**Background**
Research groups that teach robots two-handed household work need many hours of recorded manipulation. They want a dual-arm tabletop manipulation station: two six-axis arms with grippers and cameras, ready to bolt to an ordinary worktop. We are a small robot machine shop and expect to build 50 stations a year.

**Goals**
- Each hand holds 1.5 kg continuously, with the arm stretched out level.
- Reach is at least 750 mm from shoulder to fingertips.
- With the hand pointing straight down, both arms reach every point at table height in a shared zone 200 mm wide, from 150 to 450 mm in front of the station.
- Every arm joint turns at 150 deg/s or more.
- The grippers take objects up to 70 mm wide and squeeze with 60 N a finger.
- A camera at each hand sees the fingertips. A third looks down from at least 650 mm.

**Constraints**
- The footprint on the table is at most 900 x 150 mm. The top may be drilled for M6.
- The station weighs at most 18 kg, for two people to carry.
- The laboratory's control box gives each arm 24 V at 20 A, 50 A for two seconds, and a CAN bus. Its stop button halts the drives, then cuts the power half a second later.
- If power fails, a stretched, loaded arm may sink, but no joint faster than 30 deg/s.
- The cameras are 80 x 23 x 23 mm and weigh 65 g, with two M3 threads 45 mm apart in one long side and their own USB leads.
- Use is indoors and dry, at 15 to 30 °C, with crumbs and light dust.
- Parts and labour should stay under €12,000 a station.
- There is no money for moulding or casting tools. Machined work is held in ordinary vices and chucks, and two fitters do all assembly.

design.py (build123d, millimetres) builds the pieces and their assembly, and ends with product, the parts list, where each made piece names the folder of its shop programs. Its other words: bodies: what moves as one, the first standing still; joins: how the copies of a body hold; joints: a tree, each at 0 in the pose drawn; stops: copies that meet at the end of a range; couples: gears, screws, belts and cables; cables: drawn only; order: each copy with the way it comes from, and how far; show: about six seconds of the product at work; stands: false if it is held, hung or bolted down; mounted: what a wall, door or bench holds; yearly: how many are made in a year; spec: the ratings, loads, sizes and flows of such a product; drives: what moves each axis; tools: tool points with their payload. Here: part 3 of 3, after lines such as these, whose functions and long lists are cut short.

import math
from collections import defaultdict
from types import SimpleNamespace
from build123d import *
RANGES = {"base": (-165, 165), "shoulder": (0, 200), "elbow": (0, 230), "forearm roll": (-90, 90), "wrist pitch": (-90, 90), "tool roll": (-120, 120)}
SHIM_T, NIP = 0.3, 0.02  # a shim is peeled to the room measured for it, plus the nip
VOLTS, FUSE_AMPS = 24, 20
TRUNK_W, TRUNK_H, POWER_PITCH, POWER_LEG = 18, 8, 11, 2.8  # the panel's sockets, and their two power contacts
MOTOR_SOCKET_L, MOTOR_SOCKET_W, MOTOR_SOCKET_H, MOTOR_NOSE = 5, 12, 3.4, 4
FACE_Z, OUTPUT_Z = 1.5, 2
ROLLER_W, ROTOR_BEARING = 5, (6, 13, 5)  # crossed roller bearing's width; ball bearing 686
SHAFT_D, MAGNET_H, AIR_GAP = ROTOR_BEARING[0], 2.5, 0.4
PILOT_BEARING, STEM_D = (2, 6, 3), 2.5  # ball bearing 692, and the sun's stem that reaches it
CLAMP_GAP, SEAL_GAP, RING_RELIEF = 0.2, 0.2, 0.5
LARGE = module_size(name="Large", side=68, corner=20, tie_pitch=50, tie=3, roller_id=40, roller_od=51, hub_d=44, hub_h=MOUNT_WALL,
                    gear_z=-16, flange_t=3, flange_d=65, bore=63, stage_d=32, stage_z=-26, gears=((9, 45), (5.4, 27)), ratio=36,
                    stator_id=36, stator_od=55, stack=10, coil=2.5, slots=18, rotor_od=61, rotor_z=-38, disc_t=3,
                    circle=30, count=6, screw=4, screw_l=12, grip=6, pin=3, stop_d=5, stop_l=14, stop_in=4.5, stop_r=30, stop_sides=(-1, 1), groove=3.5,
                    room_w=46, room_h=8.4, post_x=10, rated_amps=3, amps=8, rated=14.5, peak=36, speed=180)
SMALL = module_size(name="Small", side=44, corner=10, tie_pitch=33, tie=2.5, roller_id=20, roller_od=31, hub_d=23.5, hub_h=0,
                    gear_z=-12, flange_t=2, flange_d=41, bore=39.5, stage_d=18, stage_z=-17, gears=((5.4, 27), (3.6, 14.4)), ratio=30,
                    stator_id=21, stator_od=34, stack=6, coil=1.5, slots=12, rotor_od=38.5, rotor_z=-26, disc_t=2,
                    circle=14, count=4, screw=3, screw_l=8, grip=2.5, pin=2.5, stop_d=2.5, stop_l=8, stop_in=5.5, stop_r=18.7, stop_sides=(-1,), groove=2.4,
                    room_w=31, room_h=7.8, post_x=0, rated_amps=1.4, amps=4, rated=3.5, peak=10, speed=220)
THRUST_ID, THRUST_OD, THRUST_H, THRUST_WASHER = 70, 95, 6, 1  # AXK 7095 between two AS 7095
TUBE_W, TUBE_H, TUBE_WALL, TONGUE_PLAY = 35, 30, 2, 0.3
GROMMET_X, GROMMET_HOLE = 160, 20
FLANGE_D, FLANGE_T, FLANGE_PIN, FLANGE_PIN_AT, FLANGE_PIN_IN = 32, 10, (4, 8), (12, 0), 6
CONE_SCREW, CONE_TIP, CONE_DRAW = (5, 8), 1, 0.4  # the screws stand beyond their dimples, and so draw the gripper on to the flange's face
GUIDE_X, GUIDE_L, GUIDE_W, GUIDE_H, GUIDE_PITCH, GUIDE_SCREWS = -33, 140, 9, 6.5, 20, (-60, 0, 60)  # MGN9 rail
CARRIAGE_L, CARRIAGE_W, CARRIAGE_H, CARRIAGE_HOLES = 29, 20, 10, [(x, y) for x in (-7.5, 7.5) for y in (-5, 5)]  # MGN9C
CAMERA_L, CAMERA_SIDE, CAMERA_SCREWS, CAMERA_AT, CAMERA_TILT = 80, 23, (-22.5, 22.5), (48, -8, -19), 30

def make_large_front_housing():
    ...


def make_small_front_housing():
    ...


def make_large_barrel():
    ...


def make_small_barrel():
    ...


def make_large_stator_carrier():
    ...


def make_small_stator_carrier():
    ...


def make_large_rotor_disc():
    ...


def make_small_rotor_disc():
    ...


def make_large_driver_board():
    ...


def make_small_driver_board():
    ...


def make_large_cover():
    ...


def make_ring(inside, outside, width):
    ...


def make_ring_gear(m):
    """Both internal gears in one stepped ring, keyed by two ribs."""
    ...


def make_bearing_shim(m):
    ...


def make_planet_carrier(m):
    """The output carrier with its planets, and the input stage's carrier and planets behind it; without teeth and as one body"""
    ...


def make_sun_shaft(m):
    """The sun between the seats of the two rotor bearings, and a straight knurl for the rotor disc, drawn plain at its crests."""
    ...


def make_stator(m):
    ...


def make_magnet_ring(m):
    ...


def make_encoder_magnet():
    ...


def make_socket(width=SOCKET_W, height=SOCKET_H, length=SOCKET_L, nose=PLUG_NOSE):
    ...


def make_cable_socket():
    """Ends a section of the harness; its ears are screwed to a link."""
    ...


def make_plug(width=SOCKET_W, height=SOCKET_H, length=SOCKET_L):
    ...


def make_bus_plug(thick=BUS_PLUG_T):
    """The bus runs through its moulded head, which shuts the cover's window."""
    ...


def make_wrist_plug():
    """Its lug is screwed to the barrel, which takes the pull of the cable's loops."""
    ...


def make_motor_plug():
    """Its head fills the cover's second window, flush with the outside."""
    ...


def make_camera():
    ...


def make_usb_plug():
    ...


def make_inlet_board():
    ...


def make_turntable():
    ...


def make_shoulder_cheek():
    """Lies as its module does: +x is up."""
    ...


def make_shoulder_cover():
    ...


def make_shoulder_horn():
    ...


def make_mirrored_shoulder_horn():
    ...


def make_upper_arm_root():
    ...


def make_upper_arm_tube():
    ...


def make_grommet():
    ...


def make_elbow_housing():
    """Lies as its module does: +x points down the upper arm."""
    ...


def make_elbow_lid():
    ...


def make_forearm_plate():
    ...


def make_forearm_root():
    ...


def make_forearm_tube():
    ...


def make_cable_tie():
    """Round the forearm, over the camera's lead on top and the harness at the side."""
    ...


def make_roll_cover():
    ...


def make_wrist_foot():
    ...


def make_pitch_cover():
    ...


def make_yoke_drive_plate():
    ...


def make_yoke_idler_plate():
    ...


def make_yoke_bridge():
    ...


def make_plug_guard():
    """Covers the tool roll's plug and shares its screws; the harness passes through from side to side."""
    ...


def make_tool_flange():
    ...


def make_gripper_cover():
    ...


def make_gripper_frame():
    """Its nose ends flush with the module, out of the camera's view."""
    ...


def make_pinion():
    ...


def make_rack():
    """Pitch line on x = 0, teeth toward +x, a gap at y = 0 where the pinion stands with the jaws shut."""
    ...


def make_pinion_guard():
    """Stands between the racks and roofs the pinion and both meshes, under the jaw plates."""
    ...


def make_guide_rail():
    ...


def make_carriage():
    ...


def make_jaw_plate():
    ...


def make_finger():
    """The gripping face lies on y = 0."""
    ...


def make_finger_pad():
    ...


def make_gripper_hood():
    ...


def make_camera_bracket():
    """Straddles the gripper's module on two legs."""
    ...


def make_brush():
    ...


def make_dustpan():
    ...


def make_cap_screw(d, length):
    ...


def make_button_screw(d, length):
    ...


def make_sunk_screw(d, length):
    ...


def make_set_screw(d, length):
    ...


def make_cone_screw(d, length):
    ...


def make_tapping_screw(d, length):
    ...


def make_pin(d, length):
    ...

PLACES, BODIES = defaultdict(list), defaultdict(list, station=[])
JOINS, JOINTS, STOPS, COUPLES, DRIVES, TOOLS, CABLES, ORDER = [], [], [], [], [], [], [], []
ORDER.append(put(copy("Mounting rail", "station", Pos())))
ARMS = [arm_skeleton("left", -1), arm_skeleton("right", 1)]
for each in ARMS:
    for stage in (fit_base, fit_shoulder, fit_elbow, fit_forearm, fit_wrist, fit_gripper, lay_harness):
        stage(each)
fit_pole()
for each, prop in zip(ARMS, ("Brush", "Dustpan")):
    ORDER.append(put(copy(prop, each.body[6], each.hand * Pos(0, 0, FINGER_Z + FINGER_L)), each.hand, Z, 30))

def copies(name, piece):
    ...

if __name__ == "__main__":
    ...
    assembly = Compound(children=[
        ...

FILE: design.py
        *copies("Inlet board", make_inlet_board()),  # Inlet board
        *copies("Turntable", make_turntable()),  # Turntable
        *copies("Shoulder cheek", make_shoulder_cheek()),  # Shoulder cheek
        *copies("Shoulder cover", make_shoulder_cover()),  # Shoulder cover
        *copies("Shoulder horn", make_shoulder_horn()),  # Shoulder horn
        *copies("Mirrored shoulder horn", make_mirrored_shoulder_horn()),  # Mirrored shoulder horn
        *copies("Upper arm root", make_upper_arm_root()),  # Upper arm root
        *copies("Upper arm tube", make_upper_arm_tube()),  # Upper arm tube
        *copies("Elbow housing", make_elbow_housing()),  # Elbow housing
        *copies("Elbow lid", make_elbow_lid()),  # Elbow lid
        *copies("Forearm plate", make_forearm_plate()),  # Forearm plate
        *copies("Forearm root", make_forearm_root()),  # Forearm root
        *copies("Forearm tube", make_forearm_tube()),  # Forearm tube
        *copies("Roll cover", make_roll_cover()),  # Roll cover
        *copies("Wrist foot", make_wrist_foot()),  # Wrist foot
        *copies("Pitch cover", make_pitch_cover()),  # Pitch cover
        *copies("Yoke drive plate", make_yoke_drive_plate()),  # Yoke drive plate
        *copies("Yoke idler plate", make_yoke_idler_plate()),  # Yoke idler plate
        *copies("Yoke bridge", make_yoke_bridge()),  # Yoke bridge
        *copies("Plug guard", make_plug_guard()),  # Plug guard
        *copies("Tool flange", make_tool_flange()),  # Tool flange
        *copies("Gripper cover", make_gripper_cover()),  # Gripper cover
        *copies("Gripper frame", make_gripper_frame()),  # Gripper frame
        *copies("Gripper hood", make_gripper_hood()),  # Gripper hood
        *copies("Pinion", make_pinion()),  # Pinion
        *copies("Pinion guard", make_pinion_guard()),  # Pinion guard
        *copies("Rack", make_rack()),  # Rack
        *copies("Jaw plate", make_jaw_plate()),  # Jaw plate
        *copies("Finger", make_finger()),  # Finger
        *copies("Finger pad", make_finger_pad()),  # Finger pad
        *copies("Camera bracket", make_camera_bracket()),  # Camera bracket
        *copies("Large cover", make_large_cover()),  # Large cover
        *copies("Large front housing", make_large_front_housing()),  # Large front housing
        *copies("Large barrel", make_large_barrel()),  # Large barrel
        *copies("Large stator carrier", make_large_stator_carrier()),  # Large stator carrier
        *copies("Large rotor disc", make_large_rotor_disc()),  # Large rotor disc
        *copies("Large driver board", make_large_driver_board()),  # Large driver board
        *copies("Small front housing", make_small_front_housing()),  # Small front housing
        *copies("Small barrel", make_small_barrel()),  # Small barrel
        *copies("Small stator carrier", make_small_stator_carrier()),  # Small stator carrier
        *copies("Small rotor disc", make_small_rotor_disc()),  # Small rotor disc
        *copies("Small driver board", make_small_driver_board()),  # Small driver board
        *copies("Large ring gear", make_ring_gear(LARGE)),  # Large ring gear
        *copies("Large planet carrier", make_planet_carrier(LARGE)),  # Large planet carrier
        *copies("Large sun shaft", make_sun_shaft(LARGE)),  # Large sun shaft
        *copies("Large stator", make_stator(LARGE)),  # Large stator
        *copies("Large magnet ring", make_magnet_ring(LARGE)),  # Large magnet ring
        *copies("Large output bearing inner ring", make_ring(LARGE.roller_id, LARGE.roller_id + 4.9, ROLLER_W)),  # Large output bearing inner ring
        *copies("Large output bearing outer ring", make_ring(LARGE.roller_id + 5, LARGE.roller_od, ROLLER_W)),  # Large output bearing outer ring
        *copies("Large bearing shim", make_bearing_shim(LARGE)),  # Large bearing shim
        *copies("Small ring gear", make_ring_gear(SMALL)),  # Small ring gear
        *copies("Small planet carrier", make_planet_carrier(SMALL)),  # Small planet carrier
        *copies("Small sun shaft", make_sun_shaft(SMALL)),  # Small sun shaft
        *copies("Small stator", make_stator(SMALL)),  # Small stator
        *copies("Small magnet ring", make_magnet_ring(SMALL)),  # Small magnet ring
        *copies("Small output bearing inner ring", make_ring(SMALL.roller_id, SMALL.roller_id + 4.9, ROLLER_W)),  # Small output bearing inner ring
        *copies("Small output bearing outer ring", make_ring(SMALL.roller_id + 5, SMALL.roller_od, ROLLER_W)),  # Small output bearing outer ring
        *copies("Small bearing shim", make_bearing_shim(SMALL)),  # Small bearing shim
        *copies("Ball bearing inner ring", make_ring(SHAFT_D, 8.2, ROTOR_BEARING[2])),  # Ball bearing inner ring
        *copies("Ball bearing outer ring", make_ring(8.3, *ROTOR_BEARING[1:])),  # Ball bearing outer ring
        *copies("Pilot bearing inner ring", make_ring(PILOT_BEARING[0], 3.5, PILOT_BEARING[2])),  # Pilot bearing inner ring
        *copies("Pilot bearing outer ring", make_ring(3.6, *PILOT_BEARING[1:])),  # Pilot bearing outer ring
        *copies("Thrust bearing cage", make_ring(THRUST_ID, THRUST_OD, THRUST_H - THRUST_WASHER)),  # Thrust bearing cage
        *copies("Thrust bearing washer", make_ring(THRUST_ID, THRUST_OD, THRUST_WASHER)),  # Thrust bearing washer
        *copies("Thrust shim", make_ring(THRUST_ID, THRUST_OD, SHIM_T)),  # Thrust shim
        *copies("Encoder magnet", make_encoder_magnet()),  # Encoder magnet
        *copies("Bus socket", make_socket()),  # Bus socket

        *copies("Bus plug", make_bus_plug()),  # Bus plug
        *copies("Wrist plug", make_wrist_plug()),  # Wrist plug
        *copies("Cable socket", make_cable_socket()),  # Cable socket
        *copies("Cable plug", make_plug()),  # Cable plug
        *copies("Trunk socket", make_socket(TRUNK_W, TRUNK_H)),  # Trunk socket
        *copies("Trunk plug", make_plug(TRUNK_W, TRUNK_H)),  # Trunk plug
        *copies("Motor socket", make_socket(MOTOR_SOCKET_W, MOTOR_SOCKET_H, MOTOR_SOCKET_L, MOTOR_NOSE)),  # Motor socket
        *copies("Motor plug", make_motor_plug()),  # Motor plug
        *copies("USB plug", make_usb_plug()),  # USB plug
        *copies("Grommet", make_grommet()),  # Grommet
        *copies("Cable tie", make_cable_tie()),  # Cable tie
        *copies("Guide rail", make_guide_rail()),  # Guide rail
        *copies("Carriage", make_carriage()),  # Carriage
        *copies("Depth camera", make_camera()),  # Depth camera
        *copies("Brush", make_brush()),  # Brush
        *copies("Dustpan", make_dustpan()),  # Dustpan
        *copies("Cap screw M2x5", make_cap_screw(2, 5)),  # Cap screw M2x5
        *copies("Cap screw M2x8", make_cap_screw(2, 8)),  # Cap screw M2x8
        *copies("Cap screw M2.5x30", make_cap_screw(2.5, 30)),  # Cap screw M2.5x30
        *copies("Cap screw M2.5x40", make_cap_screw(2.5, 40)),  # Cap screw M2.5x40
        *copies("Cap screw M3x8", make_cap_screw(3, 8)),  # Cap screw M3x8
        *copies("Cap screw M3x10", make_cap_screw(3, 10)),  # Cap screw M3x10
        *copies("Cap screw M3x35", make_cap_screw(3, 35)),  # Cap screw M3x35
        *copies("Cap screw M4x12", make_cap_screw(4, 12)),  # Cap screw M4x12
        *copies("Cap screw M4x14", make_cap_screw(4, 14)),  # Cap screw M4x14
        *copies("Button screw M3x8", make_button_screw(3, 8)),  # Button screw M3x8
        *copies("Button screw M4x8", make_button_screw(4, 8)),  # Button screw M4x8
        *copies("Button screw M5x12", make_button_screw(5, 12)),  # Button screw M5x12
        *copies("Sunk screw M5x16", make_sunk_screw(5, 16)),  # Sunk screw M5x16
        *copies("Set screw M4x4", make_set_screw(4, 4)),  # Set screw M4x4
        *copies("Cone screw M5x8", make_cone_screw(*CONE_SCREW)),  # Cone screw M5x8
        *copies("Tapping screw 2.2x6.5", make_tapping_screw(2.2, 6.5)),  # Tapping screw 2.2x6.5
        *copies("Tapping screw 2.9x9.5", make_tapping_screw(2.9, 9.5)),  # Tapping screw 2.9x9.5
        *copies("Tapping screw 2.9x13", make_tapping_screw(2.9, 13)),  # Tapping screw 2.9x13
        *copies("Stop pin 2.5x8", make_pin(2.5, 8)),  # Stop pin 2.5x8
        *copies("Stop pin 3x12", make_pin(3, 12)),  # Stop pin 3x12
        *copies("Stop pin 5x14", make_pin(5, 14)),  # Stop pin 5x14
        *copies("Dowel pin 4x8", make_pin(*FLANGE_PIN)),  # Dowel pin 4x8
    ])

# ================================================================ the product
ALUMINIUM = "aluminium 6061-T6"
MADE = {
    (ALUMINIUM, "black anodised"): [
        "Mounting rail", "Base plate", "Pole foot", "Pole sleeve", "Large front housing", "Small front housing", "Large barrel", "Small barrel", "Large cover",
        "Turntable", "Shoulder cheek", "Shoulder horn", "Mirrored shoulder horn", "Upper arm root", "Elbow housing", "Forearm plate", "Forearm root", "Roll cover", "Wrist foot",
        "Pitch cover", "Yoke drive plate", "Yoke idler plate", "Yoke bridge", "Tool flange", "Gripper cover", "Gripper frame", "Jaw plate"],
    (ALUMINIUM, "#85857f anodised"): ["Base housing"],
    (ALUMINIUM, "aluminium"): ["Large stator carrier", "Small stator carrier", "Large rotor disc", "Small rotor disc"],
    ("aluminium 6063-T6", "aluminium"): ["Upper arm tube", "Forearm tube", "Lower pole", "Upper pole"],
    ("PA12", "black plastic"): ["Shoulder cover", "Elbow lid", "Gripper hood", "Pinion guard", "Camera bracket", "Finger", "Pole head"],
    ("PA12", "light grey plastic"): ["Connector panel"],
    ("PA12", "#2a5fd0 plastic"): ["Plug guard"],
    ("FR4", "green plastic"): ["Large driver board", "Small driver board", "Inlet board"],
    ("steel C45", "blackened steel"): ["Pinion"],
    ("aluminium 7075-T6", "black anodised"): ["Rack"],
    ("rubber NBR", "black rubber"): ["Finger pad"],
}


def tapped(d, pitch, start, end):
    return {"male": False, "d": d, "pitch": pitch, "from": list(start), "to": list(end)}


def bought(name, finish, material, grams, **more):
    return {"bought": name, "finish": finish, "material": material, "grams": grams, **more}


def module_parts(m, pitch, motor, grams):
    gearing = f"two-stage planetary reducer kit {m.ratio}:1, {m.roller_od} mm, {m.peak} N m peak, sun shaft with knurled end"
    bearing = f"crossed roller bearing RAU{m.roller_id}05, {m.roller_id} x {m.roller_od} x {ROLLER_W}"
    threads = [tapped(m.screw, pitch, (x, y, OUTPUT_Z - CLAMP_GAP), (x, y, -ROLLER_W - 0.5)) for x, y in m.screws]
    parts = {"ring gear": (gearing, "blackened steel"), "planet carrier": (gearing, "steel"), "sun shaft": (gearing, "steel"),
             "output bearing outer ring": (bearing, "steel"), "output bearing inner ring": (bearing, "steel"),
             "stator": (f"frameless outer-rotor motor {motor}", "copper"), "magnet ring": (f"frameless outer-rotor motor {motor}", "steel")}
    pieces = {f"{m.name} {part}": bought(name, finish, "steel", mass) for (part, (name, finish)), mass in zip(parts.items(), grams)}
    pieces[f"{m.name} planet carrier"]["threads"] = threads
    pieces[f"{m.name} bearing shim"] = bought(f"{SHIM}, {m.roller_od} mm", "steel", "stainless steel", 0.5)
    return pieces


STANDARDS = {"Cap screw": "ISO4762", "Button screw": "ISO7380", "Sunk screw": "ISO10642", "Set screw": "ISO4026", "Tapping screw": "TAPPING"}
SHIM = f"laminated shim ring {SHIM_T} thick, peels in layers of 0.025"
THRUST = "needle thrust bearing AXK 7095 with two washers AS 7095"
BUS = "2 power and 2 CAN contacts, 15 A, 30 A for a minute"
TRUNK = "2 power and 2 CAN contacts, 30 A, 60 A for a minute"
PHASES = "3 phase contacts of 8 A and 2 thermistor contacts"
GUIDE = f"miniature linear guide MGN9C, rail {GUIDE_L} long, two carriages"
PIECES = {
    **{name: {"folder": name.lower().replace(" ", "_"), "material": material, "finish": finish} for (material, finish), names in MADE.items() for name in names},
    **{name: {"bought": name.replace(kind, standard)} for name in PLACES for kind, standard in STANDARDS.items() if name.startswith(kind)},
    **module_parts(LARGE, 0.7, "5510, 24 V, 0.45 N m rated, 1.2 N m at 8 A, 0.85 ohm, with thermistor", (55, 125, 4, 17, 15, 100, 45)),
    **module_parts(SMALL, 0.5, "3406, 24 V, 0.13 N m rated, 0.38 N m at 4 A, 3.2 ohm, with thermistor", (15, 28, 3, 9, 6, 24, 13)),
    **{f"Stop pin {d}x{length}": bought(f"hardened and ground dowel pin ISO 8734 A, {d} x {length}", "steel", "hardened steel", grams)
       for d, length, grams in ((2.5, 8, 0.3), (3, 12, 0.7), (5, 14, 2.1))},
    "Ball bearing outer ring": {"bought": "BEARING 686"},
    "Ball bearing inner ring": {"bought": "BEARING 686"},
    "Encoder magnet": bought("diametrically magnetised samarium-cobalt disc 6 x 2.5, good to 250 C", "steel", "SmCo", 0.6),
    "Pilot bearing outer ring": bought("sealed ball bearing 692, 2 x 6 x 3", "steel", "steel", 0.25),
    "Pilot bearing inner ring": bought("sealed ball bearing 692, 2 x 6 x 3", "steel", "steel", 0.1),
    "Thrust bearing cage": bought(THRUST, "steel", "steel", 85),  # with its lower washer
    "Thrust bearing washer": bought(THRUST, "steel", "steel", 25),
    "Thrust shim": bought(f"{SHIM}, {THRUST_OD} mm", "steel", "stainless steel", 7.5),
    "Dowel pin 4x8": bought("hardened and ground dowel pin ISO 8734 A, 4 x 8", "steel", "hardened steel", 0.8),
    "Cone screw M5x8": bought("cone-point set screw ISO 4027 M5x8", "blackened steel", "steel", 0.8,
                              threads=[tapped(5, 0.8, (0, 0, 0), (0, 0, -6)) | {"male": True}]),
    "Bus socket": bought(f"keyed board socket, {BUS}", "black plastic", "PA6", 1.5),
    "Bus plug": bought(f"keyed latching feed-through plug, moulded on its cable, {BUS}", "black plastic", "PA6", 3),
    "Wrist plug": bought(f"keyed feed-through plug with a screw lug, moulded on its cable, {BUS}", "black plastic", "PA6", 3),
    "Cable socket": bought(f"keyed cable socket with screw ears, {BUS}", "black plastic", "PA6", 2),
    "Cable plug": bought(f"keyed latching straight cable plug, {BUS}", "black plastic", "PA6", 2),
    "Trunk socket": bought(f"keyed upright board socket, {TRUNK}", "black plastic", "PA6", 3.5),
    "Trunk plug": bought(f"keyed latching angled cable plug, {TRUNK}", "black plastic", "PA6", 4),
    "Motor socket": bought(f"keyed board socket, {PHASES}", "black plastic", "PA6", 0.4),
    "Motor plug": bought(f"keyed latching flat-lead plug, {PHASES}", "black plastic", "PA6", 0.6),
    "USB plug": bought("USB-C plug of a camera lead", "black plastic", "PVC", 3),
    "Grommet": bought(f"open grommet for a {GROMMET_HOLE} mm hole in {TUBE_WALL} mm sheet", "black rubber", "rubber EPDM", 1),
    "Cable tie": bought("cable tie 3.6 x 200", "black plastic", "PA6", 1, flexible=True),
    "Guide rail": bought(GUIDE, "steel", "steel", 53),
    "Carriage": bought(GUIDE, "steel", "steel", 16, threads=[tapped(3, 0.5, (x, y, CARRIAGE_H), (x, y, CARRIAGE_H - 3)) for x, y in CARRIAGE_HOLES]),
    "Depth camera": bought("USB stereo depth camera 80 x 23 x 23, 5 V 3 W", "aluminium", "aluminium", 65,
                           threads=[tapped(3, 0.5, (-CAMERA_SIDE / 2, y, 0), (6 - CAMERA_SIDE / 2, y, 0)) for y in CAMERA_SCREWS]),
    "Brush": bought("small hand brush", "#dcdad6 plastic", "PP", 25, prop=True),
    "Dustpan": bought("dustpan 230 wide", "#6fb3b0 plastic", "PP", 110, prop=True),
}


def move(seconds, left=(), right=()):
    values = {f"{arm} {axis}": v for arm, turns in (("left", left), ("right", right)) for axis, v in zip(RANGES, turns)}
    return {"move": values, "seconds": seconds}


product = {
    "name": "Dual-arm tabletop manipulation station",
    "yearly": 50,
    "pieces": PIECES,
    "bodies": dict(BODIES),
    "joins": JOINS,
    "joints": JOINTS,
    "stops": STOPS,
    "couples": COUPLES,
    "drives": DRIVES,
    "tools": TOOLS,
    # Rails: 24 V an arm from the control box, 20 A and 50 A for two seconds, by a 2.5 mm2 lead to the panel's lower socket and the inlet board's
    # 20 A time-lag fuse. Behind the fuse a chopper takes braking energy from 26.5 V on. 3.3 V, 0.1 A: each driver board's own regulator.
    # 5 V, 0.6 A a camera: the computer's USB port, by the camera's own lead.
    # Each motor: its driver board's bridge, by a flat lead that also carries its thermistor; large 3 A rated and 8 A for two seconds, small 1.4 A and 4 A.
    # Each board has a fuse of its own. The bus runs through the plugs' heads, so a module's contacts carry that module's current only.
    #   section                    feeds                   rated / peak    cores      plug
    #   panel, lower socket        all                     17.6 / 48 A     2.5 mm2    30 / 60 A
    #   inlet board, inner socket  J1                      3 / 8 A         1 mm2      15 / 30 A
    #   panel, upper socket        J2b, J2a and onward     14.6 / 40 A     1.5 mm2    30 / 60 A
    #   upper arm's socket         J3 and onward           8.6 / 24 A      1.5 mm2    15 / 30 A
    #   forearm's socket           J4, J5, J6, gripper     5.6 / 16 A      1 mm2      15 / 30 A
    # The cores are insulated with FEP, and all bear the fuse's 20 A. The bus has one 120 ohm terminator on the inlet board and one on the gripper's board.
    # Each encoder is two chips on the driver board: one reads the rotor's angle, the other counts up to 46 of its turns, also without power (J1 needs 34).
    # The control box's latching stop button halts the drives, and its safety relay opens both arms' rails half a second later.
    # There are no holding brakes or fans. Without power, transistors on each large board, held on by a capacitor, load its motor with a resistor
    # and short it once it has slowed, so the arm sinks slowly; folded, it lies on its stop pins.
    "cables": CABLES,
    "order": ORDER,
    "show": [move(1, left=(-12, -8, 2, 6, 6, -12)), move(0.7, left=(-16, -5, -8, 0, -3, -16)), move(1.2, left=(5, 5, 9, 0, 4, 5)),
             move(0.8, left=(-12, -10, 4, -8, 8, -12)), move(0.8, right=(0, -14, 4, 0, 6, 0)), move(1.5, right=(14, -14, 6, 8, 6, -125)),
             move(1.5, right=(0, 0, 0, 0, 0, 0)), move(0.7, left=(0, 0, 0, 0, 0, 0))],
    "stands": False,
    "mounted": ["Mounting rail-1", "Base plate-1", "Base plate-2"],  # each by four M6 bolts, which belong to the table
    "spec": {"grams": 14400, "volts": VOLTS, "watts": 2 * VOLTS * FUSE_AMPS},
}
